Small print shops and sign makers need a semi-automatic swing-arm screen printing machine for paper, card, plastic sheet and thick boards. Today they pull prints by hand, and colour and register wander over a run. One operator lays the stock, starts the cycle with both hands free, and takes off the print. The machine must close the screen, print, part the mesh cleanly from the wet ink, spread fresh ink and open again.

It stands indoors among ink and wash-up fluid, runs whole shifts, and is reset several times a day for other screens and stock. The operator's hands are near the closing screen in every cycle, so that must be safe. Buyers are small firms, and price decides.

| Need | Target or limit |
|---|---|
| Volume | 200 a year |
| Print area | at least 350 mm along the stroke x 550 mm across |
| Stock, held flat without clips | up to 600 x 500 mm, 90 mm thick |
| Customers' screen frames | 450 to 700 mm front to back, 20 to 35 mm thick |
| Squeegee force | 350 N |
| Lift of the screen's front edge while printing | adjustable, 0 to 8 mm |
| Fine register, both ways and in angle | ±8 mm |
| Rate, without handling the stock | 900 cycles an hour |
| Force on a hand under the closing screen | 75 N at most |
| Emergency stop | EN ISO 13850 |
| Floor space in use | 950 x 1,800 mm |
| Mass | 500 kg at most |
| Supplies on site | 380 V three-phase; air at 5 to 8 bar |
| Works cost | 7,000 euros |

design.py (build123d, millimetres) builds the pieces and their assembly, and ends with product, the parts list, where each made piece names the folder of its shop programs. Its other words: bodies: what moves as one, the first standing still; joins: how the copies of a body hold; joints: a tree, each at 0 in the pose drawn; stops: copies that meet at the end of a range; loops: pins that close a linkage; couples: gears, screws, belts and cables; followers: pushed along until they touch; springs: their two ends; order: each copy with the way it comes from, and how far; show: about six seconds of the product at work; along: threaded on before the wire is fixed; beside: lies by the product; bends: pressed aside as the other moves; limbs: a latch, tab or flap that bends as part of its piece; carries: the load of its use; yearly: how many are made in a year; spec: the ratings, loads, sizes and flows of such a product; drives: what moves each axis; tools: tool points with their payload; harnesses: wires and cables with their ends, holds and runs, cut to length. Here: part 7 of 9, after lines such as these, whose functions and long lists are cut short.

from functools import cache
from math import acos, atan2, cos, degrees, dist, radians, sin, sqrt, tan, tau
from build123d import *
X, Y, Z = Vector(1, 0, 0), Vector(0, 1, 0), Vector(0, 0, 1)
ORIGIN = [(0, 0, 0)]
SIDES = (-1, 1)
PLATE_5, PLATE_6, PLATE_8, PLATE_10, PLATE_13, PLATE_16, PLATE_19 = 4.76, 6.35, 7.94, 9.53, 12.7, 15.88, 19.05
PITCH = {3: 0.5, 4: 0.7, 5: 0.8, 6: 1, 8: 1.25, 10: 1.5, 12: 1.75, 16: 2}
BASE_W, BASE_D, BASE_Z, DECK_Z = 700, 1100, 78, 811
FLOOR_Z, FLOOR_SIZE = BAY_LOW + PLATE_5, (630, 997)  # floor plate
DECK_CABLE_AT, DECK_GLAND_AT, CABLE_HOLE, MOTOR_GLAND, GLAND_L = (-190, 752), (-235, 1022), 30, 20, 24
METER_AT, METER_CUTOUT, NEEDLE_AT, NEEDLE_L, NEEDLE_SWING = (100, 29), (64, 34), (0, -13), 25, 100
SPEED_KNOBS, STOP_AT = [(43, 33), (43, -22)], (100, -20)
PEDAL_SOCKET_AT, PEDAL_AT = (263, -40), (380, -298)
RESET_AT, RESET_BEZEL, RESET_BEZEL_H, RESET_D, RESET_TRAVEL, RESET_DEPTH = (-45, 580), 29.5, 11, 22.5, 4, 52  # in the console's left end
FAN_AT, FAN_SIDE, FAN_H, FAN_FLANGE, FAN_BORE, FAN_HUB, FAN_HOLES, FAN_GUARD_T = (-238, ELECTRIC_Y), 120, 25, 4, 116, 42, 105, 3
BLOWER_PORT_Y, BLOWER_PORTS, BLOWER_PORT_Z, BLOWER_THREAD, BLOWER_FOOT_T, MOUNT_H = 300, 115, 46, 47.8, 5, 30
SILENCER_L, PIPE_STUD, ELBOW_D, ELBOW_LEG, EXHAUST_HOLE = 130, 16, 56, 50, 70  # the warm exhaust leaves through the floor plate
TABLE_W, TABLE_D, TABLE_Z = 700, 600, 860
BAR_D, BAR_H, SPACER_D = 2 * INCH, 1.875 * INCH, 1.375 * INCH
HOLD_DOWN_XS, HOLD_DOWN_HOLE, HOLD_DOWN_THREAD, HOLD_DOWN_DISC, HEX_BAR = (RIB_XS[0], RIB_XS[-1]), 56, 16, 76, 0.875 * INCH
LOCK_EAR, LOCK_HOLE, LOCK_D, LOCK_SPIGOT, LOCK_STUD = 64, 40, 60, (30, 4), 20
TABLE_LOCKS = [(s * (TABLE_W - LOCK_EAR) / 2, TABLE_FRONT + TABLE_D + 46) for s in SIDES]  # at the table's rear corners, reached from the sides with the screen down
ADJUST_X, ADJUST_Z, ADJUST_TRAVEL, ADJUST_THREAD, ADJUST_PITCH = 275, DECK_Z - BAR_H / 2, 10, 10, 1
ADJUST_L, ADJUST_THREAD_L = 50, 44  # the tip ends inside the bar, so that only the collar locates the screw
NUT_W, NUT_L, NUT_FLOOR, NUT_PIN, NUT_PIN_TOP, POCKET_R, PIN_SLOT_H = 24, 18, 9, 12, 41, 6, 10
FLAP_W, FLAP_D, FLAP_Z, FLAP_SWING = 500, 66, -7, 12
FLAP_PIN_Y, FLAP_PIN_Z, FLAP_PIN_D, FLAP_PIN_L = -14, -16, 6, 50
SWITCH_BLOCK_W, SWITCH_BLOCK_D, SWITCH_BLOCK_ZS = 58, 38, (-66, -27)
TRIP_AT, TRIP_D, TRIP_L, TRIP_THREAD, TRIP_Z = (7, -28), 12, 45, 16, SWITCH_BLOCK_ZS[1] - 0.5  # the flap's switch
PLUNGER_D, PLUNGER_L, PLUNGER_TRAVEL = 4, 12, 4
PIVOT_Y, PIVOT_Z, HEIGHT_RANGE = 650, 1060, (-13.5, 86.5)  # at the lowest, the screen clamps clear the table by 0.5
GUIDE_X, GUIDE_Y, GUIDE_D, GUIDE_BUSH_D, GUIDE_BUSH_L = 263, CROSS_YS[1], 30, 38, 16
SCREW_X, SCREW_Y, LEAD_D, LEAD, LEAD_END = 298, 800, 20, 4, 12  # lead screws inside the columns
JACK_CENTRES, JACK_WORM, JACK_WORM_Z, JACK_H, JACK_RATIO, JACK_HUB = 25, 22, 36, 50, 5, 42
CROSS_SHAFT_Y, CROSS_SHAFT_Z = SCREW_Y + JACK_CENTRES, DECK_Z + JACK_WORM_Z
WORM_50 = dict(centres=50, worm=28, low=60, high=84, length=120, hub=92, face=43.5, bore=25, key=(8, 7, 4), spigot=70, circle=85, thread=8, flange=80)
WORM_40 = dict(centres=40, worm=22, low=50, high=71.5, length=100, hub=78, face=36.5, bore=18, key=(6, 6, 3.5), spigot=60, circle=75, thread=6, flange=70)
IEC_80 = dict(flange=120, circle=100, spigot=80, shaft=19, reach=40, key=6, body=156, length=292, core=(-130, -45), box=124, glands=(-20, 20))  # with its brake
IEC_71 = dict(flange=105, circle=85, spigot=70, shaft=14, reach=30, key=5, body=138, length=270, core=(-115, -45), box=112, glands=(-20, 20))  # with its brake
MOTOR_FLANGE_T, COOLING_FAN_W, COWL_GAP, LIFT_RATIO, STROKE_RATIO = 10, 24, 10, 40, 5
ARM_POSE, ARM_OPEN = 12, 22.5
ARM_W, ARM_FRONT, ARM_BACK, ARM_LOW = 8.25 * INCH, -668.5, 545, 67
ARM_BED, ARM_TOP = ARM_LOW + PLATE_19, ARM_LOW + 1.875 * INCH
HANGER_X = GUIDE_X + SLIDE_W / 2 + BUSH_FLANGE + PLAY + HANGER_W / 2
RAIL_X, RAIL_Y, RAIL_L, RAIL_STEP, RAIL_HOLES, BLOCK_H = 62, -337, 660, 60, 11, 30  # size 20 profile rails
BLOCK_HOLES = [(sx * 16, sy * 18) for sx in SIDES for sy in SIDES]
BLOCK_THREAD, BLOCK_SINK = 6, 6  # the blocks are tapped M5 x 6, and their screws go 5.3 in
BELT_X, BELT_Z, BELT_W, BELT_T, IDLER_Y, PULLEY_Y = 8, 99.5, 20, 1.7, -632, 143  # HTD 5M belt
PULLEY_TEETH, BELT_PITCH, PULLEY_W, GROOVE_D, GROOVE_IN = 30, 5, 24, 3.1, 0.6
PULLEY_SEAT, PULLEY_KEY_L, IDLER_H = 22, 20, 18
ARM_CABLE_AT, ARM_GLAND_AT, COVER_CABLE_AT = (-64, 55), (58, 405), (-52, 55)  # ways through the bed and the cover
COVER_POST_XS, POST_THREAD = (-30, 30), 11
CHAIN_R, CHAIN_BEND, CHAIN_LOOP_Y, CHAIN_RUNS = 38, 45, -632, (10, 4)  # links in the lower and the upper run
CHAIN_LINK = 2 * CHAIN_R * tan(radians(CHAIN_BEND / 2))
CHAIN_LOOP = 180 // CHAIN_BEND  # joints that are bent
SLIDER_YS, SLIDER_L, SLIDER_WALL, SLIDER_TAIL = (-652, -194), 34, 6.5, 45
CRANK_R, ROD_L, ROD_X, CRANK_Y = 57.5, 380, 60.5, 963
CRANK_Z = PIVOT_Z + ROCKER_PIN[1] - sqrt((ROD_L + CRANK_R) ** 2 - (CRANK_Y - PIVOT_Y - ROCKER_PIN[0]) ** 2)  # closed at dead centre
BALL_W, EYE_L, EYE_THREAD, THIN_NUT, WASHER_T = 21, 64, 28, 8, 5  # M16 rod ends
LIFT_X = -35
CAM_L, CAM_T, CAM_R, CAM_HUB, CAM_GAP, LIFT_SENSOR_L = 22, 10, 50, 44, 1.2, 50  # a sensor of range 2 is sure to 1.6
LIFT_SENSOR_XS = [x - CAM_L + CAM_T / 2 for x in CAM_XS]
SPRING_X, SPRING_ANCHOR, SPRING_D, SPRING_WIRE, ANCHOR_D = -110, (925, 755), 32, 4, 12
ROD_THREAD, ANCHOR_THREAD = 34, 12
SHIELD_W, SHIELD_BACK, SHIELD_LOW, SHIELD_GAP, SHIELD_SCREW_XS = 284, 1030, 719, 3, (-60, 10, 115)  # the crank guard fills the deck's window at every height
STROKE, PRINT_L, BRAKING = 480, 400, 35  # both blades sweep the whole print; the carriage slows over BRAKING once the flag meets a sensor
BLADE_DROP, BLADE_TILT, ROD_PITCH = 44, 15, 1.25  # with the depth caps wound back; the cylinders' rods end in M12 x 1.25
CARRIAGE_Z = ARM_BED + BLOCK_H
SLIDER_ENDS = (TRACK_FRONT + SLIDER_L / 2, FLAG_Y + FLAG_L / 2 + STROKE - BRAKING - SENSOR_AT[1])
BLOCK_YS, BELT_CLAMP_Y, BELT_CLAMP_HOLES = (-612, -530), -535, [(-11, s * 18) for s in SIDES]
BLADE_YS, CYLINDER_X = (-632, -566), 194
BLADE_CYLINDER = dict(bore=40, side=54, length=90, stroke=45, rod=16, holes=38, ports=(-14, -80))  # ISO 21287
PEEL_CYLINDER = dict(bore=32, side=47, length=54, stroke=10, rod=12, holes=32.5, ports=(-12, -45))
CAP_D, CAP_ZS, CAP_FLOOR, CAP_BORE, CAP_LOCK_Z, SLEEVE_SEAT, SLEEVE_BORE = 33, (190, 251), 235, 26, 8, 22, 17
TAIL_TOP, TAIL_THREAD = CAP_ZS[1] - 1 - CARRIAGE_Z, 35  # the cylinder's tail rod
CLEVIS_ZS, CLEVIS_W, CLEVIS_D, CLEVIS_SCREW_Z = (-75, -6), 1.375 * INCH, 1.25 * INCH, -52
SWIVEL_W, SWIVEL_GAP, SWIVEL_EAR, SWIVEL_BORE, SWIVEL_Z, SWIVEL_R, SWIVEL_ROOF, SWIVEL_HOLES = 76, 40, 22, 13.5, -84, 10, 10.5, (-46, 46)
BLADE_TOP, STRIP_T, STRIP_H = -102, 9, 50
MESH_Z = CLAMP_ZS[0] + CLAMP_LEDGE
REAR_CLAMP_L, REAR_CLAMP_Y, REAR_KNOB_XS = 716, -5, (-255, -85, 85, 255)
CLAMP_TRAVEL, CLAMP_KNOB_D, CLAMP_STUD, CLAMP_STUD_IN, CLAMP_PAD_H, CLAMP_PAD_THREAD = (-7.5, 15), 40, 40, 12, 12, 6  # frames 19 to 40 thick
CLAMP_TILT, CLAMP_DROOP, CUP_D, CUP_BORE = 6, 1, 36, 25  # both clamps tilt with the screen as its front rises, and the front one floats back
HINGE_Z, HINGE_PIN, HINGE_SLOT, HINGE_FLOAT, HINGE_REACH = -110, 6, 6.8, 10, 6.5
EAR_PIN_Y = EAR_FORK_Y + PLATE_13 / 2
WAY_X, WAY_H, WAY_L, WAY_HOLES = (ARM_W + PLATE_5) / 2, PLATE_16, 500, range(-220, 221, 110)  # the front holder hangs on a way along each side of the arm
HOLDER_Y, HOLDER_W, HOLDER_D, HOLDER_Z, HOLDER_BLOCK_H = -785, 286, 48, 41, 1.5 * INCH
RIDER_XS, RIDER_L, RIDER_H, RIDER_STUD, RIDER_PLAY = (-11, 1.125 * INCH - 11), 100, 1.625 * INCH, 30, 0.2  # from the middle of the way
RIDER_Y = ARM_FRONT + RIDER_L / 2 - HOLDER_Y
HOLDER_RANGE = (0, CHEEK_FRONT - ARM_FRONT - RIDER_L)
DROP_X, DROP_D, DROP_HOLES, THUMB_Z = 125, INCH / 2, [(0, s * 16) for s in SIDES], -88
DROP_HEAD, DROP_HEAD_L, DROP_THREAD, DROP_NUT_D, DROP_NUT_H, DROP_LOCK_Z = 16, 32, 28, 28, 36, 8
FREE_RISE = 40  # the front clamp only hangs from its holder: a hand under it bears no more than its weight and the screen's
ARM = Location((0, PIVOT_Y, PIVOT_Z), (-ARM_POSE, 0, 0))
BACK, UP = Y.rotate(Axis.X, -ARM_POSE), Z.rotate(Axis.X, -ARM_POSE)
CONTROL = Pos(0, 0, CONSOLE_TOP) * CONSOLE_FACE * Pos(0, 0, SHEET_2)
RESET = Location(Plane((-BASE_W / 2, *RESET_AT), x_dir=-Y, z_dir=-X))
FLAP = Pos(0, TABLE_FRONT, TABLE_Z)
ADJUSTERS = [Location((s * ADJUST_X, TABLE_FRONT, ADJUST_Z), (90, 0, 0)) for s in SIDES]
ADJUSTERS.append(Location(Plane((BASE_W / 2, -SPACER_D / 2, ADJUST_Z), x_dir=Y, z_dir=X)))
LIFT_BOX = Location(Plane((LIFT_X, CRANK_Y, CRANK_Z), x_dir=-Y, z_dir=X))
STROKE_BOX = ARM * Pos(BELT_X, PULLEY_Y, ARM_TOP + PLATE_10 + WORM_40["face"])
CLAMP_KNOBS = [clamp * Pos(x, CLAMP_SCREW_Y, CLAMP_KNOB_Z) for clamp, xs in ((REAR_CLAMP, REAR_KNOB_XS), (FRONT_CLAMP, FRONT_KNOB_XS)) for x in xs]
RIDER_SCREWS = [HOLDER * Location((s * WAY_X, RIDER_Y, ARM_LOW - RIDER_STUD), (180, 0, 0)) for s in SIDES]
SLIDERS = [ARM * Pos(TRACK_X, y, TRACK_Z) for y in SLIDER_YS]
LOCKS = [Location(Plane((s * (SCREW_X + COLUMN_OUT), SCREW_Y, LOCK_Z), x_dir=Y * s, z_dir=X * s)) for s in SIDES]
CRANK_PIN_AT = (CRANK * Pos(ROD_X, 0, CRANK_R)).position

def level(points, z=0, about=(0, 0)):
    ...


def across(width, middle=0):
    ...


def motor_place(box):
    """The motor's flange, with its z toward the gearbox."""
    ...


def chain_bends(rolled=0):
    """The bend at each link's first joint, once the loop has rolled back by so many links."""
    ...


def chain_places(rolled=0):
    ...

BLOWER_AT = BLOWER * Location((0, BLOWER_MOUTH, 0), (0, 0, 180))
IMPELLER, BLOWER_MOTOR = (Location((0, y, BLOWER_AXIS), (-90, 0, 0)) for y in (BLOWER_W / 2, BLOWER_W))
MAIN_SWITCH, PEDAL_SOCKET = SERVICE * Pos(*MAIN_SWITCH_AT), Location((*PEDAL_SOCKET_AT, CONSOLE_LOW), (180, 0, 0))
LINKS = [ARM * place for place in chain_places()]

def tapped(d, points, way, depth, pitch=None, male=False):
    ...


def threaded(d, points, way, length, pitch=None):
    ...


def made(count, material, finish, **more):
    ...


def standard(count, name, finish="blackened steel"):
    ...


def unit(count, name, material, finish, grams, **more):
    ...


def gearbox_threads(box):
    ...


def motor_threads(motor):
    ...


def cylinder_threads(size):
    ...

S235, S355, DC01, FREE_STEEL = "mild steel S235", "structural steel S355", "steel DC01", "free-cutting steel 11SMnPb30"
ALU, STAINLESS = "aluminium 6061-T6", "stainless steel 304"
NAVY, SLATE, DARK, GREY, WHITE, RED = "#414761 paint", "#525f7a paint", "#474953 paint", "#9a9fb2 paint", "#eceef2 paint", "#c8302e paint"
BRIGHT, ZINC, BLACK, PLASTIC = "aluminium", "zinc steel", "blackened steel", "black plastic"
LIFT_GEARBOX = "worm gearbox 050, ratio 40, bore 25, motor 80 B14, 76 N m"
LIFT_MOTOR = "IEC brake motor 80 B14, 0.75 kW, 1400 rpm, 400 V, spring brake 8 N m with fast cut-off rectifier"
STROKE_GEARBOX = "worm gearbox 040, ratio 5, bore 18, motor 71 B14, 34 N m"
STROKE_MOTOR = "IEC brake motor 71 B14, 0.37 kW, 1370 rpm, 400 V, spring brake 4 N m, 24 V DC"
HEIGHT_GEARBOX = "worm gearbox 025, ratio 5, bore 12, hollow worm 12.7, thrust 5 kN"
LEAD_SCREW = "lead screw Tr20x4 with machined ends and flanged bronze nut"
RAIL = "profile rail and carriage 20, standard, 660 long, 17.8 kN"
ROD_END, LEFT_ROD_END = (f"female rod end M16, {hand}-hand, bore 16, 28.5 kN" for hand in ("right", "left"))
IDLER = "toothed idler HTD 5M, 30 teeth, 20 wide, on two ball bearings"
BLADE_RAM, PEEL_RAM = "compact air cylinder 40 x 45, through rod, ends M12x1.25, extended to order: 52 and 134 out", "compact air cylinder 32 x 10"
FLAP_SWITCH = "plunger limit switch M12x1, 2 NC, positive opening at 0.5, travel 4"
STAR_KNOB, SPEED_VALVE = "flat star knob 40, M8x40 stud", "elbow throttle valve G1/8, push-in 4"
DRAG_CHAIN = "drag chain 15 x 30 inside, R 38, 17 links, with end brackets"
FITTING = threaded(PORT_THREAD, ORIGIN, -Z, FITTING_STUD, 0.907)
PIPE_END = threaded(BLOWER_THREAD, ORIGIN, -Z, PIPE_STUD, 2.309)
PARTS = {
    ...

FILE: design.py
    "Blower silencer": unit(1, "in-line silencer G1 1/2, 70 x 130", "steel", "black paint", 450, threads=PIPE_END + tapped(BLOWER_THREAD, [(0, 0, SILENCER_L)], -Z, PIPE_STUD + 2, 2.309)),
    "Exhaust elbow": unit(1, "pipe elbow G1 1/2, male", "PP", "grey plastic", 130, threads=PIPE_END),
    "Hose cuff": unit(2, "end cuff of the suction hose 38", "rubber", "grey plastic", 22),
    "Hose clip": unit(2, "worm-drive hose clip 32 to 50, band 9", "steel", ZINC, 18),

    "Slide pad": made(4, "bronze CuSn12", "bronze"),
    "Adjuster bar": made(1, S235, GREY),
    "Side adjuster block": made(1, S235, NAVY),
    "Bar spacer": made(1, S235, NAVY),
    "Adjuster bar screw": standard(4, "ISO4762 M8x100"),
    "Register screw": made(3, FREE_STEEL, ZINC, threads=threaded(ADJUST_THREAD, [(0, 0, -ADJUST_L)], Z, ADJUST_THREAD_L, ADJUST_PITCH)),
    "Register nut": made(3, "brass C360", "brass", threads=tapped(ADJUST_THREAD, [(0, 0, -NUT_L / 2)], Z, NUT_L, ADJUST_PITCH)),
    "Register boss": made(2, ALU, BRIGHT),
    "Side register boss": made(1, ALU, "black anodised aluminium", folder="register_boss"),
    "Boss screw": standard(6, "ISO4762 M4x16", ZINC),
    "Register knob": made(3, ALU, "#2a2b31 paint"),
    "Knob cap": made(3, "aluminium 5052-H32", WHITE),
    "Knob set screw": standard(3, "ISO4026 M6x12"),
    "Table bottom": made(1, ALU, BRIGHT),
    "Front edge bar": made(1, ALU, BRIGHT),
    "Rear edge bar": made(1, ALU, BRIGHT),
    "Side edge bar": made(2, ALU, BRIGHT),
    "Table rib": made(4, ALU, BRIGHT, threads=tapped(10, ORIGIN, Z, 20)),
    "Table top": made(1, STAINLESS, "stainless steel"),
    "Hose spigot": made(1, ALU, BRIGHT),
    "Hold down stud": made(2, FREE_STEEL, ZINC, threads=threaded(10, [(0, 0, 3)], Z, 19) + threaded(HOLD_DOWN_THREAD, [(0, 0, -4)], -Z, 24)),
    "Hold down disc": made(2, S235, ZINC, threads=tapped(HOLD_DOWN_THREAD, ORIGIN, Z, PLATE_8)),
    "Hold down nut": standard(2, "ISO4035 M16", ZINC),
    "Table spring": made(2, "spring steel", BLACK),
    "Spring post": made(2, S235, NAVY),
    "Lock pad": made(2, S235, NAVY),
    "Lock disc": made(2, S235, ZINC),
    "Table lock": unit(2, "flat star knob 50, M8x20 stud", "PA6", PLASTIC, 36, threads=threaded(8, ORIGIN, -Z, LOCK_STUD)),
    "Switch block": made(1, ALU, BRIGHT, threads=tapped(TRIP_D, [(*TRIP_AT, SWITCH_BLOCK_ZS[0])], Z, TRIP_THREAD, 1)),
    "Switch block screw": standard(2, "ISO4762 M5x40", ZINC),
    "Switch cover": made(1, ALU, BRIGHT),
    "Switch cover screw": standard(2, "ISO7380 M3x8"),
    "Safety flap": made(1, DC01, RED),
    "Flap lug": made(1, S235, RED),
    "Flap pin": standard(1, "ISO2338 6x50", "steel"),
    "Flap spring": made(1, "spring steel", BLACK),
    "Flap switch": unit(1, FLAP_SWITCH, "brass", "chrome", 30, threads=threaded(TRIP_D, ORIGIN, -Z, TRIP_L, 1)),
    "Flap plunger": unit(1, FLAP_SWITCH, "steel", "steel", 1.1),
    "Flap switch nut": unit(1, "sensor lock nut M12x1", "brass", "chrome", 4.5, threads=tapped(TRIP_D, ORIGIN, Z, 4, 1)),

    "Height gearbox": unit(2, HEIGHT_GEARBOX, "aluminium", DARK, 400),
    "Height gearbox wheel": unit(2, HEIGHT_GEARBOX, "bronze", "bronze", 180),
    "Height gearbox worm": unit(2, HEIGHT_GEARBOX, "steel", "steel", 150, threads=tapped(6, [(JACK_HUB - 6, 0, 11)], -Z, 5)),
    "Height gearbox screw": standard(8, "ISO4762 M5x45"),
    "Cross shaft": made(1, "steel C45", ZINC),
    "Worm set screw": standard(2, "ISO4026 M6x6"),
    "Handwheel": made(2, ALU, "#2a2b31 paint"),
    "Handwheel set screw": standard(2, "ISO4026 M6x10"),
    "Column foot": made(2, S235, DARK),
    "Column": made(2, S235, DARK),
    "Column cap": made(2, S235, DARK),
    "Column bolt": standard(8, "ISO4762 M8x30"),
    "Column top": made(2, S235, DARK),
    "Screw bush": unit(2, "flanged sintered iron bush 12 x 16 x 8, oil-filled", "sintered iron", "steel", 8),
    "Column top screw": standard(4, "ISO7380 M6x20"),
    "Guide rod": unit(2, "hardened and chromed shaft 30 h6, 356 long, one end tapped M8", "steel", "chrome", 1970, threads=tapped(8, ORIGIN, -Z, 20)),
    "Guide rod screw": standard(2, "ISO4762 M8x20"),
    "Lead screw": unit(2, LEAD_SCREW, "steel", BLACK, 800),
    "Lead nut": unit(2, LEAD_SCREW, "bronze", "bronze", 240),
    "Lead nut screw": standard(4, "ISO4762 M5x20"),
    "Lock shoe": made(2, S235, BLACK),
    "Lever washer": standard(2, "ISO7089 M10"),
    "Lock lever": unit(2, "adjustable clamping lever M10 x 20, lever 78, height 58", "zinc", "black paint", 170, threads=threaded(10, ORIGIN, -Z, 20)),

    "Saddle beam": made(1, S235, GREY),
    "Nut block": made(2, S235, GREY),
    "Grease nipple": unit(2, "straight grease nipple M6x1", "steel", ZINC, 3, threads=threaded(6, ORIGIN, -Z, 5.5)),
    "Saddle pad": made(2, S235, GREY),
    "Saddle post": made(2, S235, DARK),
    "Post cap": made(2, S235, DARK),
    "Saddle rib": made(2, S235, GREY),
    "Saddle plate": made(1, S235, DARK, threads=tapped(12, [(x, 0, 0) for x in LIFT_SENSOR_XS], Y, PLATE_13, 1)),
    "Gearbox cheek": made(1, S235, DARK, threads=tapped(10, [(0, SPRING_ANCHOR[0] - CRANK_Y, SPRING_ANCHOR[1] - CRANK_Z)], -X, PLATE_13)),
    "Pivot slide": made(2, ALU, BRIGHT),
    "Guide bush": unit(4, "flanged sintered iron bush 30 x 38 x 20, oil-filled", "sintered iron", "steel", 66),
    "Slide bolt": standard(4, "ISO4762 M10x40"),
    "Pivot cap": made(2, ALU, BRIGHT),
    "Cap bolt": standard(8, "ISO4762 M8x30"),
    "Cap dowel": standard(4, "ISO2338 6x28"),
    "Hand sign": unit(2, "self-adhesive warning sign 60 x 30, crushing of hands", "PET", "yellow plastic", 0.6),
    "Pivot bush": unit(2, "flanged sintered bronze bush 30 x 38 x 50", "sintered bronze", "bronze", 165),

    "Lift gearbox": unit(1, LIFT_GEARBOX, "aluminium", "blue paint", 2100, threads=gearbox_threads(WORM_50)),
    "Lift gearbox hub": unit(1, LIFT_GEARBOX, "cast iron", "steel", 710),
    "Lift gearbox worm": unit(1, LIFT_GEARBOX, "steel", "steel", 420),
    "Lift motor": unit(1, LIFT_MOTOR, "aluminium", "blue paint", 10600, threads=motor_threads(IEC_80)),
    "Lift motor shaft": unit(1, LIFT_MOTOR, "steel", "steel", 3400),
    "Lift motor bolt": standard(4, "ISO4017 M6x20", ZINC),
    "Lift gearbox screw": standard(4, "ISO10642 M8x25"),
    "Crank shaft": made(1, S355, BLACK),
    "Crank": made(1, S355, BLACK),
    "Crank key": unit(1, "parallel key DIN 6885 A 8 x 7 x 80", "steel", "steel", 34),
    "Lift cam": made(2, S235, BLACK),
    "Cam set screw": standard(2, "ISO4026 M6x8"),
    "Lift sensor": unit(2, "inductive sensor M12 x 50, flush, range 2, 24 V PNP", "brass", "chrome", 30, threads=threaded(12, ORIGIN, -Z, LIFT_SENSOR_L, 1)),
    "Lift sensor nut": unit(2, "sensor lock nut M12x1", "brass", "chrome", 4.5, threads=tapped(12, ORIGIN, Z, 4, 1)),
    "Connecting rod": made(1, FREE_STEEL, ZINC, threads=threaded(16, [(0, 0, EYE_L + 12)], -Z, ROD_THREAD) + threaded(16, [(0, 0, ROD_L - EYE_L - 12)], Z, ROD_THREAD)),
    "Rod end": unit(1, ROD_END, "steel", ZINC, 157, threads=tapped(16, [(0, 0, -EYE_L)], Z, EYE_THREAD)),
    "Rod end ball": unit(1, ROD_END, "bearing steel", "chrome", 53),
    "Rod nut": standard(1, "ISO4035 M16", ZINC),
    "Left hand rod end": unit(1, LEFT_ROD_END, "steel", ZINC, 157, threads=tapped(16, [(0, 0, -EYE_L)], Z, EYE_THREAD)),
    "Left hand rod end ball": unit(1, LEFT_ROD_END, "bearing steel", "chrome", 53),
    "Left hand rod nut": unit(1, "thin nut M16, left-hand, DIN 439", "steel", ZINC, 19, threads=tapped(16, ORIGIN, Z, THIN_NUT)),
    "Rod end spacer": made(2, FREE_STEEL, ZINC),
    "Rod end bolt": standard(2, "ISO4762 M16x45"),
    "Spring anchor": made(2, FREE_STEEL, BLACK, threads=threaded(10, [(0, 0, -ANCHOR_THREAD)], Z, 9)),
    "Balance spring": made(1, "spring steel", BLACK),
    "Crank guard": made(1, DC01, DARK),
    "Crank guard screw": standard(len(SHIELD_SCREW_XS), "ISO7380 M5x10", ZINC),
    "Brush strip": unit(2, "self-adhesive brush strip, nylon bristles, 40 x 105", "PA6", PLASTIC, 5, flexible=True),

    "Arm bed": made(1, S235, DARK, threads=tapped(MOTOR_GLAND, [ARM_GLAND_AT], -Z, PLATE_19, 1.5)),
    "Arm side": made(2, S235, DARK),
    "Arm nose": made(1, S235, DARK),
    "Arm tail": made(1, S235, DARK),
    "Pivot cheek": made(2, S235, DARK),
    "Arm keel": made(2, S235, DARK),
    "Pivot hub": made(2, S355, DARK),
    "Hub screw": standard(4, "ISO4762 M8x12", ZINC),
    "Pivot shaft": made(1, S355, DARK),
    "Tie bar": made(1, S235, DARK, threads=tapped(6, [(x, 0) for x in COVER_POST_XS], -Z, PLATE_19)),
    "Tie bar screw": standard(2, "ISO4762 M6x25"),
    "Outrigger": made(2, S235, DARK),
    "Rocker lug": made(1, S235, DARK),
    "Spring lug": made(1, S235, DARK, threads=tapped(10, ORIGIN, -X, PLATE_13)),
    "Tension lug": made(2, S235, DARK),
    "Cable bush": unit(1, "flanged nylon cable bush 24 x 30 x 19", "PA6", PLASTIC, 7),
    "Rail": unit(2, RAIL, "bearing steel", "steel", 1370),
    "Rail screw": standard(2 * RAIL_HOLES, "ISO4762 M5x20"),
    "Buffer": unit(4, "elastomer end damper 17 x 16, stroke 7, 6 J, M4 stud", "rubber", "black rubber", 5, threads=threaded(4, ORIGIN, -Z, 8)),

    "Motor bridge": made(1, S235, DARK),
    "Bridge bolt": standard(4, "ISO4762 M8x25"),
    "Tension screw": standard(2, "ISO4762 M5x25"),
    "Stroke gearbox": unit(1, STROKE_GEARBOX, "aluminium", "blue paint", 1400, threads=gearbox_threads(WORM_40)),
    "Stroke gearbox hub": unit(1, STROKE_GEARBOX, "cast iron", "steel", 460),
    "Stroke gearbox worm": unit(1, STROKE_GEARBOX, "steel", "steel", 280),
    "Stroke motor": unit(1, STROKE_MOTOR, "aluminium", "blue paint", 4400, threads=motor_threads(IEC_71)),
    "Stroke motor shaft": unit(1, STROKE_MOTOR, "steel", "steel", 2100),
    "Stroke motor bolt": standard(4, "ISO4017 M6x20", ZINC),
    "Stroke gearbox screw": standard(4, "ISO10642 M6x20"),
    "Pulley shaft": made(1, "steel C45", BLACK),
    "Pulley key": unit(1, "parallel key DIN 6885 A 6 x 6 x 63", "steel", "steel", 17),
    "Pulley seat key": unit(1, "parallel key DIN 6885 A 6 x 6 x 20", "steel", "steel", 5),
    "Pulley circlip": unit(1, "shaft circlip DIN 471 18 x 1.2, groove 17 x 1.3", "spring steel", BLACK, 1.1),
    "Drive pulley": unit(1, "timing pulley HTD 5M, 30 teeth, 20 wide, bore 22 with keyway 6", "steel", BLACK, 260, threads=tapped(6, [(0, PULLEY_SEAT / 2, 0)], Y, 10)),
    "Pulley set screw": standard(1, "ISO4026 M6x10"),
    "Idler pulley": unit(1, IDLER, "aluminium", BRIGHT, 90),
    "Idler bearing": unit(1, IDLER, "bearing steel", "steel", 30),
    "Idler bolt": standard(1, "ISO4762 M8x35"),
    "Belt": unit(1, "timing belt HTD 5M, 20 wide, 1700 long", "rubber", "black rubber", 130, flexible=True),
    "Nip guard": made(2, DC01, DARK),
    "Nip guard screw": standard(4, "ISO7380 M4x8", ZINC),

    "Cover post": made(2, FREE_STEEL, BLACK, threads=threaded(6, [(0, 0, -POST_THREAD)], Z, 9)),
    "Arm cover": made(1, DC01, WHITE),
    "Cover face": made(1, DC01, WHITE),
    "Face screw": standard(3, "ISO4762 M6x10"),
    "Cover screw": standard(2, "ISO7380 M6x12", ZINC),
    "Gear guard": made(1, DC01, DARK),
    "Guard face": made(1, S235, DARK),
    "Motor hood": made(1, DC01, WHITE),
    "Hood face": made(1, DC01, WHITE),
    "Hood screw": standard(8, "ISO7380 M5x10", ZINC),
    "Chain inner link": unit(len(LINKS[::2]), DRAG_CHAIN, "PA6-GF30", PLASTIC, 9),
    "Chain outer link": unit(len(LINKS[1::2]), DRAG_CHAIN, "PA6-GF30", PLASTIC, 8),
    "Chain nut": standard(2, "CLINCH M4", ZINC),
    "Chain screw": standard(2, "ISO7380 M4x8"),
    "Track ear": made(1, S235, DARK),
    "Sensor track": made(1, S235, BLACK),
    "Track screw": standard(2, "ISO4762 M6x16"),
    "Track stop": standard(1, "ISO4762 M5x10"),
    "Sensor slider": made(2, ALU, "#2a2b31 paint"),
    "Slider knob": unit(2, "flat star knob 32, M6x10 stud", "PA6", PLASTIC, 12, threads=threaded(6, ORIGIN, -Z, 10)),
    "Stroke sensor": unit(2, "inductive block sensor 18 x 18 x 36, range 4, 24 V PNP NC", "ABS", PLASTIC, 25),
    "Stroke sensor screw": standard(4, "ISO4762 M3x25"),

    "Rail block": unit(4, RAIL, "bearing steel", "steel", 300, threads=tapped(5, level(BLOCK_HOLES, BLOCK_H), -Z, BLOCK_THREAD)),
    "Carriage plate": made(1, ALU, DARK),
    "Block screw": standard(16, "ISO4762 M5x12"),
    "Carriage cheek": made(4, ALU, DARK),
    "Belt clamp": made(1, ALU, BRIGHT),
    "Cheek screw": standard(10, "ISO4762 M5x20"),
    "Flag post": made(1, S235, ZINC),
    "Sensor flag": made(1, S235, ZINC),
    "Flag screw": standard(2, "ISO7380 M4x6"),
    "Chain mast": made(1, S235, BLACK),
    "Chain end": unit(2, DRAG_CHAIN, "PA6-GF30", PLASTIC, 8),
    "Chain end screw": standard(2, "ISO7380 M4x8"),
    "Bracket screw": standard(4, "ISO4762 M5x12"),
    "Blade cylinder": unit(4, BLADE_RAM, "aluminium", BRIGHT, 380, threads=cylinder_threads(BLADE_CYLINDER)),

    "Blade piston": unit(4, BLADE_RAM, "steel", "chrome", 400, threads=threaded(12, [(0, 0, CLEVIS_ZS[1] - CARRIAGE_Z)], -Z, 20, ROD_PITCH) + threaded(12, [(0, 0, TAIL_TOP)], -Z, TAIL_THREAD, ROD_PITCH)),
    "Cylinder screw": standard(16, "ISO4762 M6x25"),
    "Speed valve": unit(10, SPEED_VALVE, "PBT-GF30", PLASTIC, 14, threads=FITTING),
    "Speed valve needle": unit(10, SPEED_VALVE, "brass", "chrome", 6),
    "Distributor": unit(4, "push-in distributor, tube 6 to two tubes 4", "PBT-GF30", PLASTIC, 15),
    "Distributor screw": standard(8, "ISO4762 M4x25"),
    "Stop sleeve": made(4, FREE_STEEL, "chrome"),
    "Depth cap": made(4, ALU, BRIGHT, threads=tapped(12, ORIGIN, Z, CAP_ZS[1] - CAP_FLOOR, ROD_PITCH)),
    "Cap lock screw": unit(4, "set screw M5 x 10 with nylon tip", "steel", BLACK, 1, threads=threaded(5, ORIGIN, -Z, 10)),
    "Blade clevis": made(4, ALU, BRIGHT, threads=tapped(12, [(0, 0, CLEVIS_ZS[1])], -Z, 23, ROD_PITCH)),
    "Clevis screw": standard(4, "ISO4762 M8x30"),
    "Blade bar": made(2, STAINLESS, "stainless steel"),
    "Swivel clamp": made(2, ALU, BRIGHT),
    "Swivel clamp screw": standard(4, "ISO7380 M6x12", ZINC),
    "Swivel bolt": standard(2, "ISO4762 M8x55"),
    "Swivel washer": unit(2, "conical spring washer M8, serrated, 8.4 x 13 x 0.8", "spring steel", BLACK, 0.5),
    "Swivel quadrant": made(2, S235, ZINC),
    "Angle washer": standard(2, "ISO7089 M6", ZINC),
    "Angle screw": standard(2, "ISO4762 M6x20"),
    "Blade holder": made(2, ALU, BRIGHT),
    "Squeegee": made(1, "rubber PU", "#e4dfc8 plastic"),
    "Squeegee strap": made(1, ALU, BRIGHT),
    "Squeegee screw": standard(16, "ISO7380 M5x20", ZINC),
    "Flood blade": made(1, STAINLESS, "stainless steel"),
    "Flood blade screw": standard(16, "ISO7380 M5x10", ZINC),
    "Long blade holder": made(2, ALU, BRIGHT),
    "Long squeegee": made(1, "rubber PU", "#e4dfc8 plastic"),
    "Long squeegee strap": made(1, ALU, BRIGHT),
    "Long flood blade": made(1, STAINLESS, "stainless steel"),

    "Hanger block": made(2, S235, DARK),
    "Hanger set screw": standard(2, "ISO4026 M8x10"),
    "Hanger post": made(2, FREE_STEEL, BLACK),
    "Tie screw": standard(2, "ISO4762 M8x25"),
    "Hanger stud": standard(2, "ROD M16x125", ZINC),
    "Hanger nut": standard(4, "ISO4035 M16", ZINC),
    "Hanger eye": unit(2, ROD_END, "steel", ZINC, 157, threads=tapped(16, [(0, 0, -EYE_L)], Z, EYE_THREAD)),
    "Hanger eye ball": unit(2, ROD_END, "bearing steel", "chrome", 53),
    "Eye spacer": made(2, FREE_STEEL, ZINC),
    "Eye bolt": standard(2, "ISO4762 M16x55", ZINC),
    "Hanger fork": made(2, S235, BLACK),
    "Ear pin": standard(2, "ISO2338 6x55", "steel"),
    "Clamp ear": made(2, ALU, BRIGHT),
    "Ear bush": unit(4, "sintered bronze bush 6 x 10 x 10", "sintered bronze", "bronze", 3.3),
    "Ear screw": standard(8, "ISO10642 M5x16", ZINC),
    "Rear clamp": made(1, ALU, BRIGHT),
    "Front clamp": made(1, ALU, BRIGHT),
    "Clamp knob": unit(6, STAR_KNOB, "PA6", PLASTIC, 12),
    "Clamp screw": unit(6, STAR_KNOB, "steel", ZINC, 16, threads=threaded(8, [(0, 0, -CLAMP_STUD_IN)], -Z, CLAMP_STUD)),
    "Clamp pad": made(6, FREE_STEEL, ZINC),

    "Holder way": made(2, STAINLESS, "stainless steel"),
    "Way screw": standard(2 * len(WAY_HOLES), "ISO10642 M5x16", ZINC),
    "Holder beam": made(1, ALU, BRIGHT),
    "Beam washer": standard(4, "ISO7089 M5", ZINC),
    "Beam screw": standard(4, "ISO4762 M5x20", ZINC),
    "Holder rider": made(2, ALU, DARK),
    "Rider screw": unit(2, "knurled thumb screw M6 x 30, with collar, head 24 x 15", "steel", BLACK, 32, threads=threaded(6, ORIGIN, -Z, RIDER_STUD)),
    "Drop guide": made(2, ALU, BRIGHT),
    "Bush screw": standard(4, "ISO4026 M5x6"),
    "Drop bush": unit(2, "flanged sintered iron bush 1/2 x 3/4 x 1 1/2 inch, oil-filled", "sintered iron", "steel", 41),
    "Holder screw": standard(4, "ISO10642 M5x20"),
    "Peel cylinder": unit(1, PEEL_RAM, "aluminium", BRIGHT, 220, threads=cylinder_threads(PEEL_CYLINDER)),
    "Peel piston": unit(1, PEEL_RAM, "steel", "chrome", 60, threads=tapped(6, [(0, 0, PLATE_8)], -Z, 14)),
    "Peel cylinder screw": standard(4, "ISO10642 M6x20"),
    "Air elbow": unit(2, "push-in elbow G1/8, tube 4", "brass", "chrome", 12, threads=FITTING),
    "Peel yoke": made(1, S235, ZINC),
    "Yoke screw": standard(1, "ISO10642 M6x16"),
    "Drop rod": made(2, "stainless steel 303", "stainless steel", threads=threaded(DROP_HEAD, [(0, 0, DROP_HEAD_L)], -Z, DROP_THREAD)),
    "Drop nut": made(2, ALU, BRIGHT, threads=tapped(DROP_HEAD, ORIGIN, Z, DROP_NUT_H)),
    "Drop lock screw": unit(2, "set screw M5 x 6 with nylon tip", "steel", BLACK, 0.6, threads=threaded(5, ORIGIN, -Z, 6)),
    "Drop post": made(2, ALU, BRIGHT),
    "Hinge pin": standard(2, "ISO2338 6x18", "steel"),
    "Hinge lug": made(2, S235, ZINC),
    "Hinge screw": standard(4, "ISO7380 M5x12", ZINC),
    "Post screw": unit(2, "knurled thumb screw M6 x 12, with collar, head 24 x 15", "steel", ZINC, 28, threads=threaded(6, ORIGIN, -Z, 12)),
}


def each(names):
    """All copies of the pieces in a list with commas; a name with a number is that copy alone."""
    copies = []
    for name in names.split(", "):
        copies += [f"{name}-{i + 1}" for i in range(PARTS[name][0])] if name in PARTS else [name]
    return copies


def numbered(name, first, last):
    return ", ".join(f"{name}-{i}" for i in range(first, last + 1))


def tie_mounts(first, last):
    return each(f"{numbered('Tie mount', first, last)}, {numbered('Tie mount screw', first, last)}")


def speed_valves(first, last):
    return each(f"{numbered('Speed valve', first, last)}, {numbered('Speed valve needle', first, last)}")


def on_arm(x, y, z):
    return (ARM * Pos(x, y, z)).position


# What moves

BLADE_NAMES, ADJUSTER_NAMES, HAND_NAMES, END_NAMES = ("squeegee", "flood"), ("left", "right", "side"), ("left", "right"), ("front", "rear")

BODIES = {
    "frame": [],
    "saddle": each("Saddle beam, Nut block, Saddle pad, Saddle post, Saddle plate, Gearbox cheek, Pivot slide, Guide bush, Slide bolt, Pivot cap, Cap bolt, Cap dowel, Hand sign, "
                   "Pivot bush, Lead nut, Lead nut screw, Lift gearbox, Lift motor, Lift motor bolt, Lift gearbox screw, Lift sensor, Lift sensor nut, "
                   "Spring anchor-1, Balance spring, Crank guard, Crank guard screw, Brush strip, Grease nipple, Post cap, Saddle rib, Lock shoe, Lever washer, Earth stud-4, Earth washer-4, Earth nut-4") + tie_mounts(9, 9),
    "crank": each("Crank shaft, Crank, Crank key, Lift gearbox hub, Lift cam, Cam set screw, Rod end ball-1, Rod end spacer-1, Rod end bolt-1"),
    "lift rotor": each("Lift gearbox worm, Lift motor shaft"),
    "rod": each("Connecting rod, Rod end, Rod nut, Left hand rod end, Left hand rod nut"),
    "arm": each("Arm bed, Arm side, Arm nose, Arm tail, Pivot cheek, Arm keel, Pivot hub, Hub screw, Pivot shaft, Tie bar, Tie bar screw, Outrigger, Rocker lug, Spring lug, Spring anchor-2, Left hand rod end ball, "
                "Rod end spacer-2, Rod end bolt-2, Rail, Rail screw, Buffer, Motor bridge, Bridge bolt, Stroke gearbox, Stroke motor, Stroke motor bolt, "
                "Stroke gearbox screw, Idler bearing, Idler bolt, Belt, "
                "Cover post, Arm cover, Cover face, Face screw, Cover screw, Gear guard, Guard face, Motor hood, Hood face, Hood screw, Chain end-1, Chain nut, Chain screw, Track ear, Sensor track, "
                "Track screw, Track stop, Hanger block, Hanger set screw, Hanger post, Tie screw, Hanger stud, Hanger nut, Hanger eye, Hanger eye ball, Eye spacer, Eye bolt, Hanger fork, Ear pin, "
                "Holder way, Way screw, Tension lug, Tension screw, Cable bush, Nip guard, Nip guard screw, "
                "Earth stud-5, Earth washer-5, Earth nut-5, Panel grommet-1, Motor gland-2, " + numbered("Tie pad", 4, 7)) + tie_mounts(10, 14),
    "rear clamp": each("Rear clamp, Clamp ear, Ear bush, Ear screw"),
    "drive pulley": each("Pulley shaft, Pulley key, Pulley seat key, Pulley circlip, Drive pulley, Pulley set screw, Stroke gearbox hub"),
    "stroke rotor": each("Stroke gearbox worm, Stroke motor shaft"),
    "idler": each("Idler pulley"),
    "carriage": each("Rail block, Carriage plate, Block screw, Carriage cheek, Belt clamp, Cheek screw, Flag post, Sensor flag, Flag screw, Chain mast, Bracket screw, Blade cylinder, "
                     "Cylinder screw, Stop sleeve, Chain end-2, Chain end screw, Distributor, Distributor screw, Tie pad-8, Tie pad-12") + speed_valves(1, 8) + tie_mounts(15, 17),
    "holder": each("Holder beam, Holder rider, Beam washer, Beam screw, Drop guide, Drop bush, Bush screw, Holder screw, Peel cylinder, Peel cylinder screw, Tie pad-9") + speed_valves(9, 10),
    "peel": each("Peel piston, Peel yoke, Yoke screw"),
    "drop rods": each("Drop rod, Drop nut, Drop lock screw, Drop post, Post screw, Hinge pin"),
    "front clamp": each("Front clamp, Hinge lug, Hinge screw"),
    "handwheel": each("Cross shaft, Height gearbox worm, Worm set screw, Handwheel, Handwheel set screw"),
    "table": each("Table bottom, Front edge bar, Rear edge bar, Side edge bar, Table rib, Table top, Hose spigot, Hold down stud, Switch block, Switch block screw, "
                  "Flap pin, Flap spring, Flap switch, Flap switch nut, Hold down disc, Hold down nut, Switch cover, Switch cover screw, Hose cuff-2, Hose clip-2"),
    "flap": each("Safety flap, Flap lug"),
    "flap plunger": each("Flap plunger"),
    "squeegee angle": each("Blade holder-1, Angle washer-1, Angle screw-1, Squeegee, Squeegee strap, " + numbered("Squeegee screw", 1, 5)),
    "flood angle": each("Blade holder-2, Angle washer-2, Angle screw-2, Flood blade, " + numbered("Flood blade screw", 1, 5)),
    "pedal": each("Pedal tread"),
    "emergency stop": each("Emergency stop button"),
    "reset": each("Reset button"),
    "main switch": each("Main switch handle"),
    "meter": each("Meter needle"),
    "fan": each("Fan rotor"),
    "blower": each("Blower impeller"),
}


def joint(name, kind, on, at, axis, span=None, **more):
    """Each joint moves the body of its name."""
    return {"name": name, "type": kind, "on": on, "moves": name, "at": list(at), "axis": list(axis), **({"range": list(span)} if span else {}), **more}


def stop(name, at, pair):
    return {"joint": name, "at": at, "between": each(pair)}


def couple(follows, drive, ratio, pair, **more):
    return {"follows": follows, "drive": drive, "ratio": ratio, "between": each(pair), **more}


PULLEY_FEED = PULLEY_TEETH * BELT_PITCH / 360  # mm a degree
TOP_SPEED = 685  # of the carriage, mm a second
HANDWHEEL_RATE = 360 * JACK_RATIO / LEAD  # degrees a mm
SWEEP = PRINT_L + BLADE_YS[1] - BLADE_YS[0]
PRINT_DROP = PIVOT_Z + HEIGHT_RANGE[0] + BLADE_TOP - STRIP_H - TABLE_Z  # the squeegee meets the table
REAR_HINGE_Y = REAR_CLAMP_Y + EAR_PIN_Y
PEEL_TILT = degrees(atan2(PEEL_CYLINDER["stroke"], REAR_HINGE_Y - HOLDER_Y))
PEELING = {"peel": (0, PEEL_CYLINDER["stroke"]), "rear clamp": (0, PEEL_TILT), "front clamp.turn": (0, PEEL_TILT)}
TABLE_FREE = {f"{hand} table lock": 180 for hand in HAND_NAMES}
SADDLE_FREE = {f"{hand} lock": 90 for hand in HAND_NAMES}
REGISTER_PINS = [(place * Pos(0, NUT_PIN_TOP - 4, -BAR_D / 2)).position for place in ADJUSTERS]

JOINTS = [
    joint("height", "slide", "frame", (GUIDE_X, GUIDE_Y, PIVOT_Z), Z, HEIGHT_RANGE, moves="saddle", after=SADDLE_FREE),
    joint("handwheel", "hinge", "frame", (0, CROSS_SHAFT_Y, CROSS_SHAFT_Z), X, [z * HANDWHEEL_RATE for z in HEIGHT_RANGE], after=SADDLE_FREE),
    joint("crank", "hinge", "saddle", (LIFT_X, CRANK_Y, CRANK_Z), X),
    joint("lift rotor", "hinge", "saddle", (LIFT_BOX * motor_place(WORM_50)).position, Z),
    joint("rod", "hinge", "crank", CRANK_PIN_AT, X),
    joint("arm", "hinge", "saddle", (0, PIVOT_Y, PIVOT_Z), -X, (-ARM_POSE, ARM_OPEN - ARM_POSE)),
    joint("carriage", "slide", "arm", on_arm(RAIL_X, BLOCK_YS[0], ARM_BED + 10), BACK, (0, STROKE)),
    joint("drive pulley", "hinge", "arm", STROKE_BOX.position, UP),
    joint("stroke rotor", "hinge", "arm", (STROKE_BOX * motor_place(WORM_40)).position, BACK),
    joint("idler", "hinge", "arm", on_arm(BELT_X, IDLER_Y, BELT_Z), UP),
    joint("holder", "slide", "arm", on_arm(WAY_X, HOLDER_Y + RIDER_Y, ARM_LOW + WAY_H / 2), BACK, HOLDER_RANGE, holds_by=each("Rider screw-2, Holder way-2"),
          after={"carriage": STROKE, "left rider lock": 360, "right rider lock": 360}),
    joint("peel", "slide", "holder", on_arm(0, HOLDER_Y, HOLDER_Z), UP, (0, PEEL_CYLINDER["stroke"])),
    joint("drop rods", "slide", "holder", on_arm(DROP_X, HOLDER_Y, HOLDER_Z), UP, (0, FREE_RISE)),
    joint("rear clamp", "hinge", "arm", on_arm(HANGER_X, REAR_HINGE_Y, MESH_Z), -X, (-CLAMP_DROOP, CLAMP_TILT), holds_by="load"),  # the screen's frame sets both clamps
    joint("front clamp", "turn-slide", "drop rods", on_arm(DROP_X, HOLDER_Y, HINGE_Z), BACK, about=list(-X), range={"slide": (-HINGE_FLOAT, 0), "turn": across(2 * CLAMP_TILT)}, holds_by="load"),
    joint("flap", "hinge", "table", (FLAP * Pos(0, FLAP_PIN_Y, FLAP_PIN_Z)).position, X, (0, FLAP_SWING)),
    joint("flap plunger", "slide", "table", (FLAP * Pos(*TRIP_AT, TRIP_Z)).position, -Z, (0, PLUNGER_TRAVEL)),
    joint("pedal", "hinge", "frame", (PEDAL_AT[0], PEDAL_AT[1] + 32, 15), X, (0, 4)),
    joint("emergency stop", "slide", "frame", (CONTROL * Pos(*STOP_AT)).position, -Plane(CONTROL).z_dir, (0, 4)),
    joint("reset", "slide", "frame", RESET.position, X, (0, RESET_TRAVEL)),
    joint("main switch", "hinge", "frame", MAIN_SWITCH.position, -Y, (0, 90)),
    joint("meter", "hinge", "frame", (CONTROL * Pos(*METER_AT) * Pos(*NEEDLE_AT)).position, -Plane(CONTROL).z_dir, (0, NEEDLE_SWING), holds_by="load"),
    joint("fan", "hinge", "frame", (*FAN_AT, FLOOR_Z + FAN_H / 2), Z),
    joint("blower", "hinge", "frame", (BLOWER_AT * BLOWER_MOTOR).position, Y),
]
STOPS = [
    *(stop("height", z, "Lock lever-2, Column-2") for z in HEIGHT_RANGE),
    stop("carriage", 0, "Carriage plate-1, Buffer-1"),
    stop("carriage", STROKE, "Carriage plate-1, Buffer-3"),
    stop("holder", HOLDER_RANGE[0], "Holder rider-1, Arm nose"),
    stop("holder", HOLDER_RANGE[1], "Holder rider-1, Pivot cheek-1"),
    *(stop("peel", z, "Peel piston, Peel cylinder") for z in (0, PEEL_CYLINDER["stroke"])),
    stop("drop rods", 0, "Drop rod-2, Holder beam"),
    stop("drop rods", FREE_RISE, "Drop post-2, Drop bush-2"),
    stop("rear clamp", -CLAMP_DROOP, "Clamp ear-2, Hanger fork-2"),
    stop("rear clamp", CLAMP_TILT, "Rear clamp, Hanger fork-2"),
    *(stop("front clamp.turn", s * CLAMP_TILT, "Hinge lug-2, Drop post-2") for s in SIDES),
    *(stop("front clamp.slide", y, "Hinge lug-2, Hinge pin-2") for y in (-HINGE_FLOAT, 0)),
    stop("rear sensor", SLIDER_ENDS[1] - SLIDER_YS[1], "Sensor slider-2, Track stop"),
    *(stop("flap", angle, "Flap lug, Switch block") for angle in (0, FLAP_SWING)),
]
COUPLES = [
    couple("lift rotor", "crank", LIFT_RATIO, "Lift gearbox worm, Lift gearbox hub", unit=True),
    couple("drive pulley", "carriage", 1 / PULLEY_FEED, "Drive pulley, Belt clamp", belt="Belt-1"),
    couple("idler", "drive pulley", 1, "Idler pulley, Drive pulley", belt="Belt-1"),
    couple("stroke rotor", "drive pulley", STROKE_RATIO, "Stroke gearbox worm, Stroke gearbox hub", unit=True),
    couple("height", "right lead screw", LEAD / 360, "Lead nut-2, Lead screw-2", unit=True),
]

for i, (s, hand) in enumerate(zip(SIDES, HAND_NAMES), 1):
    BODIES |= {f"{hand} lead screw": each(f"Lead screw-{i}, Height gearbox wheel-{i}"), f"{hand} lock": [f"Lock lever-{i}"], f"{hand} rider lock": [f"Rider screw-{i}"],
               f"{hand} table lock": each(f"Table lock-{i}, Lock disc-{i}")}
    JOINTS += [
        joint(f"{hand} lead screw", "hinge", "frame", (s * SCREW_X, SCREW_Y, DECK_Z + JACK_H), -Z),
        joint(f"{hand} lock", "screw", "saddle", LOCKS[i - 1].position, X * s, (0, 90), pitch=PITCH[10]),
        joint(f"{hand} rider lock", "screw", "holder", RIDER_SCREWS[i - 1].position, -UP, (0, 360), pitch=PITCH[6]),
        joint(f"{hand} table lock", "screw", "frame", (*TABLE_LOCKS[i - 1], DECK_Z), Z, (0, 180), pitch=PITCH[8]),
    ]
    COUPLES.append(couple(f"{hand} lead screw", "handwheel", 1 / JACK_RATIO, f"Height gearbox wheel-{i}, Height gearbox worm-{i}", unit=True))

for i, (name, y) in enumerate(zip(BLADE_NAMES, BLADE_YS), 1):
    pairs = [f"{piece}-{k}" for piece in ("Blade piston", "Depth cap", "Cap lock screw", "Blade clevis", "Clevis screw", "Swivel clamp screw") for k in (2 * i - 1, 2 * i)]
    BODIES[name] = pairs + each(f"Blade bar-{i}, Swivel clamp-{i}, Swivel quadrant-{i}, Swivel bolt-{i}, Swivel washer-{i}")
    JOINTS += [
        joint(name, "slide", "carriage", on_arm(CYLINDER_X, y, CARRIAGE_Z), -UP, (0, BLADE_DROP)),
        joint(f"{name} angle", "hinge", name, on_arm(0, y, SWIVEL_Z), X, (-BLADE_TILT, BLADE_TILT), holds_by=each(f"Swivel quadrant-{i}, Blade holder-{i}")),
    ]
    STOPS += [stop(name, 0, f"Blade piston-{2 * i}, Blade cylinder-{2 * i}"), stop(name, BLADE_DROP, f"Depth cap-{2 * i}, Stop sleeve-{2 * i}")]
    STOPS += [stop(f"{name} angle", s * BLADE_TILT, f"Blade holder-{i}, Swivel clamp-{i}") for s in SIDES]

for i, (name, place) in enumerate(zip(ADJUSTER_NAMES, ADJUSTERS), 1):
    BODIES |= {f"{name} knob": each(f"Register screw-{i}, Register knob-{i}, Knob cap-{i}, Knob set screw-{i}"), f"{name} register": [f"Register nut-{i}"]}
    JOINTS += [
        joint(f"{name} knob", "hinge", "frame", place.position, Plane(place).z_dir, across(2 * 360 * ADJUST_TRAVEL / ADJUST_PITCH), after=TABLE_FREE),
        joint(f"{name} register", "slide", "frame", place.position, -Plane(place).z_dir, across(2 * ADJUST_TRAVEL), after=TABLE_FREE),
    ]
    COUPLES.append(couple(f"{name} register", f"{name} knob", ADJUST_PITCH / 360, f"Register nut-{i}, Register screw-{i}"))
JOINTS.append(joint("table", "turn-slide", "left register", REGISTER_PINS[0], X, about=list(Z)))

for i, place in enumerate(CLAMP_KNOBS, 1):
    BODIES[f"clamp {i}"] = each(f"Clamp knob-{i}, Clamp screw-{i}, Clamp pad-{i}")
    JOINTS.append(joint(f"clamp {i}", "screw", "rear clamp" if i <= len(REAR_KNOB_XS) else "front clamp", place.position, -UP, [360 * z / PITCH[8] for z in CLAMP_TRAVEL], pitch=PITCH[8]))

SLIDER_GAP = SLIDER_YS[1] - SLIDER_YS[0] - SLIDER_L / 2 - SLIDER_TAIL
for i, (end, place, span) in enumerate(zip(END_NAMES, SLIDERS, [(SLIDER_ENDS[0] - SLIDER_YS[0], SLIDER_GAP), (-SLIDER_GAP, SLIDER_ENDS[1] - SLIDER_YS[1])]), 1):
    BODIES |= {f"{end} sensor": each(f"Sensor slider-{i}, Stroke sensor-{i}, " + numbered("Stroke sensor screw", 2 * i - 1, 2 * i)), f"{end} sensor lock": [f"Slider knob-{i}"]}
    JOINTS += [
        joint(f"{end} sensor", "slide", "arm", place.position, BACK, span, holds_by=each(f"Slider knob-{i}, Sensor track"), after={f"{end} sensor lock": 360}),
        joint(f"{end} sensor lock", "screw", f"{end} sensor", place.position, UP, (0, 360), pitch=PITCH[6]),
    ]

for i, (name, point) in enumerate(zip(("print speed", "flood speed"), SPEED_KNOBS), 1):
    BODIES[name] = each(f"Potentiometer shaft-{i}, Speed knob-{i}, Speed knob cap-{i}")
    JOINTS.append(joint(name, "hinge", "frame", (CONTROL * Pos(*point)).position, Plane(CONTROL).z_dir, (-150, 150)))

# The drag chain's first links stay on the cover, and its last ones ride with the carriage as a straight run
ROLLING = range(CHAIN_RUNS[0] - round(STROKE / (2 * CHAIN_LINK)), CHAIN_RUNS[0] + CHAIN_LOOP)
carrier = "arm"
for i, (place, bend) in enumerate(zip(LINKS, chain_bends())):
    if i in ROLLING:
        JOINTS.append(joint(f"link {i + 1}", "hinge", carrier, place.position, -X, (-bend, CHAIN_BEND + 1 - bend), limp=True))
        carrier = f"link {i + 1}"
    BODIES.setdefault(carrier, []).append(f"Chain {('inner', 'outer')[i % 2]} link-{i // 2 + 1}")


def chain_pose(rolled):
    """The carriage and the chain's joints. The upper run finds its own slope."""
    knee = chain_places(rolled)[ROLLING[-1]].position - chain_places()[ROLLING[-1]].position
    upper = CHAIN_RUNS[1] * CHAIN_LINK
    bends = {f"link {i + 1}": chain_bends(rolled)[i] - chain_bends()[i] for i in ROLLING[:-1]}
    return {"carriage": knee.Y + sqrt(upper**2 - knee.Z**2) - upper, **bends}


def stroke(way, seconds, spans):
    """A print stroke to the back (1) or a flood stroke to the front (-1), half a link a step, while other joints run through their spans."""
    steps = round(SWEEP / CHAIN_LINK)
    poses = [chain_pose(k / 2) for k in range(steps + 1)][::way]
    others = [{name: start + (end - start) * k / steps for name, (start, end) in spans.items()} for k in range(steps + 1)]
    reading = NEEDLE_SWING * SWEEP / seconds / TOP_SPEED
    return [{"move": {**poses[k], **others[k], "meter": reading if k < steps else 0}, "seconds": seconds / steps, "steady": True} for k in range(1, steps + 1)]


# What is joined for good


def joined(kind, firsts, seconds):
    return [[a, b, kind] for a in each(firsts) for b in each(seconds)]


def paired(kind, firsts, seconds):
    return [[a, b, kind] for a, b in zip(each(firsts), each(seconds), strict=True)]


DIN_DEVICES = "Breaker, Motor protector, Contactor, Brake relay, Stroke brake relay, Safety relay, Power supply"
TERMINAL_ROW = "Terminal, Sensor terminal, Motor terminal, Earth terminal, Rail end stop"
EDGE_BARS = "Front edge bar, Rear edge bar, Side edge bar"

JOINS = [
    # MIG welds; TIG on sheet
    *paired("weld", "Low side rail, Low side rail, Top side rail, Top side rail", "Front leg, Rear leg, Front leg, Rear leg"),
    *joined("weld", "Low cross rail-1, Low cross rail-2", "Low side rail, Floor plate"),
    *joined("weld", "Low side rail", "Floor plate"),
    *joined("weld", "Top cross rail-1, Top cross rail-2", "Top side rail"),
    *joined("weld", "Low cross rail-3, Front top rail", "Front leg"),
    *joined("weld", "Low cross rail-4, Top cross rail-3, Service plate", "Rear leg"),
    *paired("weld", "Front sole, Rear sole, Panel stile, Panel sill", "Front leg, Rear leg, Front leg, Low cross rail-3"),
    *joined("weld", "Top side rail, Front top rail, Top cross rail, Plinth, Rear plinth, Lock pad, Spring post, Hoist block", "Deck"),
    *paired("weld", "Hoist block, Post cap", "Top side rail, Saddle post"),
    *([f"Panel tab-{2 * i + k}", leg, "weld"] for i, leg in enumerate(each("Front leg-1, Rear leg-1, Front leg-2, Rear leg-2, Rear leg")) for k in (1, 2)),
    *joined("weld", "Left console end, Console end", "Console"),
    *paired("weld", "Console strap", "Left console end, Console end"),
    *joined("weld", "Blade hook", "Rear panel"),  # spot welds
    *paired("weld", "Column foot, Column cap", "Column, Column"),
    *joined("weld", "Nut block, Saddle pad, Saddle post, Saddle rib", "Saddle beam"),
    *paired("weld", "Saddle rib", "Saddle post"),
    *joined("weld", "Saddle post, Gearbox cheek", "Saddle plate"),
    *joined("weld", "Arm side, Arm nose, Arm tail, Arm keel, Rocker lug, Spring lug", "Arm bed"),
    *paired("weld", "Pivot cheek, Tension lug, Outrigger", "Arm side, Arm side, Arm side"),
    *paired("weld", "Arm keel, Pivot hub", "Pivot cheek, Pivot cheek"),
    *joined("weld", "Pivot cheek, Pivot hub", "Pivot shaft"),
    *paired("weld", "Cover face, Track ear", "Arm cover, Arm nose"),
    *paired("weld", "Guard face, Hood face, Flap lug, Crank", "Gear guard, Motor hood, Safety flap, Crank shaft"),
    *paired("weld", "Earth stud", "Service plate, Service plate, Console, Saddle plate, Arm bed, Control plate"),  # stud welds
    *paired("weld", "Panel stud", "Panel stile-1, Panel stile-1, Panel stile-2, Panel stile-2"),
    # The table is bonded airtight with epoxy
    *joined("glue", "Table top, Table bottom", f"{EDGE_BARS}, Table rib"),
    *paired("glue", "Hose spigot, Knob cap, Control overlay, Hand sign", "Table bottom, Register knob, Control plate, Pivot cap"),
    *joined("glue", "Brush strip", "Crank guard"),
    *paired("glue", "Tie pad", "Console, Console, Apron, Arm cover, Arm cover, Arm cover, Arm cover, Chain mast, Holder beam, Console, Apron, Carriage plate"),
    *paired("press", "Hose cuff", "Vacuum valve, Hose spigot"),
    *paired("clamp", "Hose clip", "Hose cuff"),
    *joined("press", "Slide pad", "Deck"),
    *paired("press", "Hinge pin, Ear pin, Ear bush", "Drop post, Hanger fork, Clamp ear-1, Clamp ear-1, Clamp ear-2, Clamp ear-2"),
    *joined("press", "Console nut", "Console"),
    *joined("press", "Chain nut", "Arm cover"),
    *joined("press", "Board standoff", "Control plate"),
    *joined("press", "Stop sleeve", "Carriage plate"),
    *joined("press", "Cable bush", "Arm bed"),
    *paired("press", "Guide bush, Screw bush, Drop bush, Speed knob", "Pivot slide, Pivot slide, Column top, Drop guide, Potentiometer shaft"),
    *paired("press", "Cap dowel-1, Cap dowel-3, Cap dowel-2, Cap dowel-4, Flap pin", "Pivot slide, Pivot slide, Switch block"),
    *joined("snap", DIN_DEVICES, "DIN rail-1"),
    *joined("snap", TERMINAL_ROW, "DIN rail-2"),
    *paired("snap", "Duct lid, Deck grommet, Panel grommet, Apron grommet, Lead grommet", "Wire duct, Deck, Arm cover, Apron, Apron, Apron"),
    *paired("snap", "Meter, Pulley circlip", "Control plate, Pulley shaft"),
    *joined("magnet", "Fan filter", "Floor plate"),
    *paired("rests", "Long blade holder-1, Long blade holder-1, Long blade holder-2, Long blade holder-2", "Blade hook"),
    *joined("solder", "Display", "Control board"),
]


# The order of assembly


def put(names, way=None, travel=60, **more):
    return {"put": each(names), **({"from": list(way), "travel": travel} if way else {}), **more}


def put_sides(name, travel=60, count=None):
    """The first half of the copies from the left, the second from the right."""
    half = (count or PARTS[name][0]) // 2
    return [put(numbered(name, 1, half), -X, travel), put(numbered(name, half + 1, 2 * half), X, travel)]


def put_units(names, numbers, way, travel=60):
    """A step for each bought unit of several pieces."""
    return [put(", ".join(f"{name}-{i}" for name in names.split(", ")), way, travel) for i in numbers]


def put_mounts(first, last, way):
    return [put(numbered(name, first, last), way, 20) for name in ("Tie mount", "Tie mount screw")]


def group(name, *steps):
    return {"group": name, "steps": list(steps)}


FACE = Plane(CONTROL).z_dir

BASE_STEPS = [
    put("Low cross rail-1"), *put_sides("Low side rail"), put("Low cross rail-2", Z), put("Floor plate", Z),
    put("Front leg", -Y), put("Rear leg", Y), put("Low cross rail-3, Front top rail", -Y), put("Low cross rail-4, Top cross rail-3", Y),
    put("Top side rail", Z), put("Top cross rail-1, Top cross rail-2", Z), put("Front sole, Rear sole", -Z),
    *(step for i in (1, 2) for step in (group(f"stile {i}", put(f"Panel stile-{i}"), put(numbered("Panel stud", 2 * i - 1, 2 * i), Y)), put(f"@stile {i}", -Y))), put("Panel sill", -Y),
    *put_sides("Panel tab", count=8), put(numbered("Panel tab", 9, 12), Y),
    group("service plate", put("Service plate"), put("Earth stud-1, Earth stud-2", -Y)), put("@service plate", Y),
    put("Deck", Z), put("Plinth, Rear plinth, Lock pad", Z), put("Spring post, Hoist block", -Z), put("Slide pad, Deck grommet, Motor gland-1", Z), put("Motor gland nut", -Z), *put_mounts(4, 8, Z),
    put("Earth washer-1, Earth washer-2", -Y), put("Earth nut-1, Earth nut-2", -Y),
    *(step for i in range(1, 5) for step in (group(f"foot {i}", put(f"Foot-{i}"), put(f"Foot nut-{i}", Z)), put(f"@foot {i}", -Z))),
]
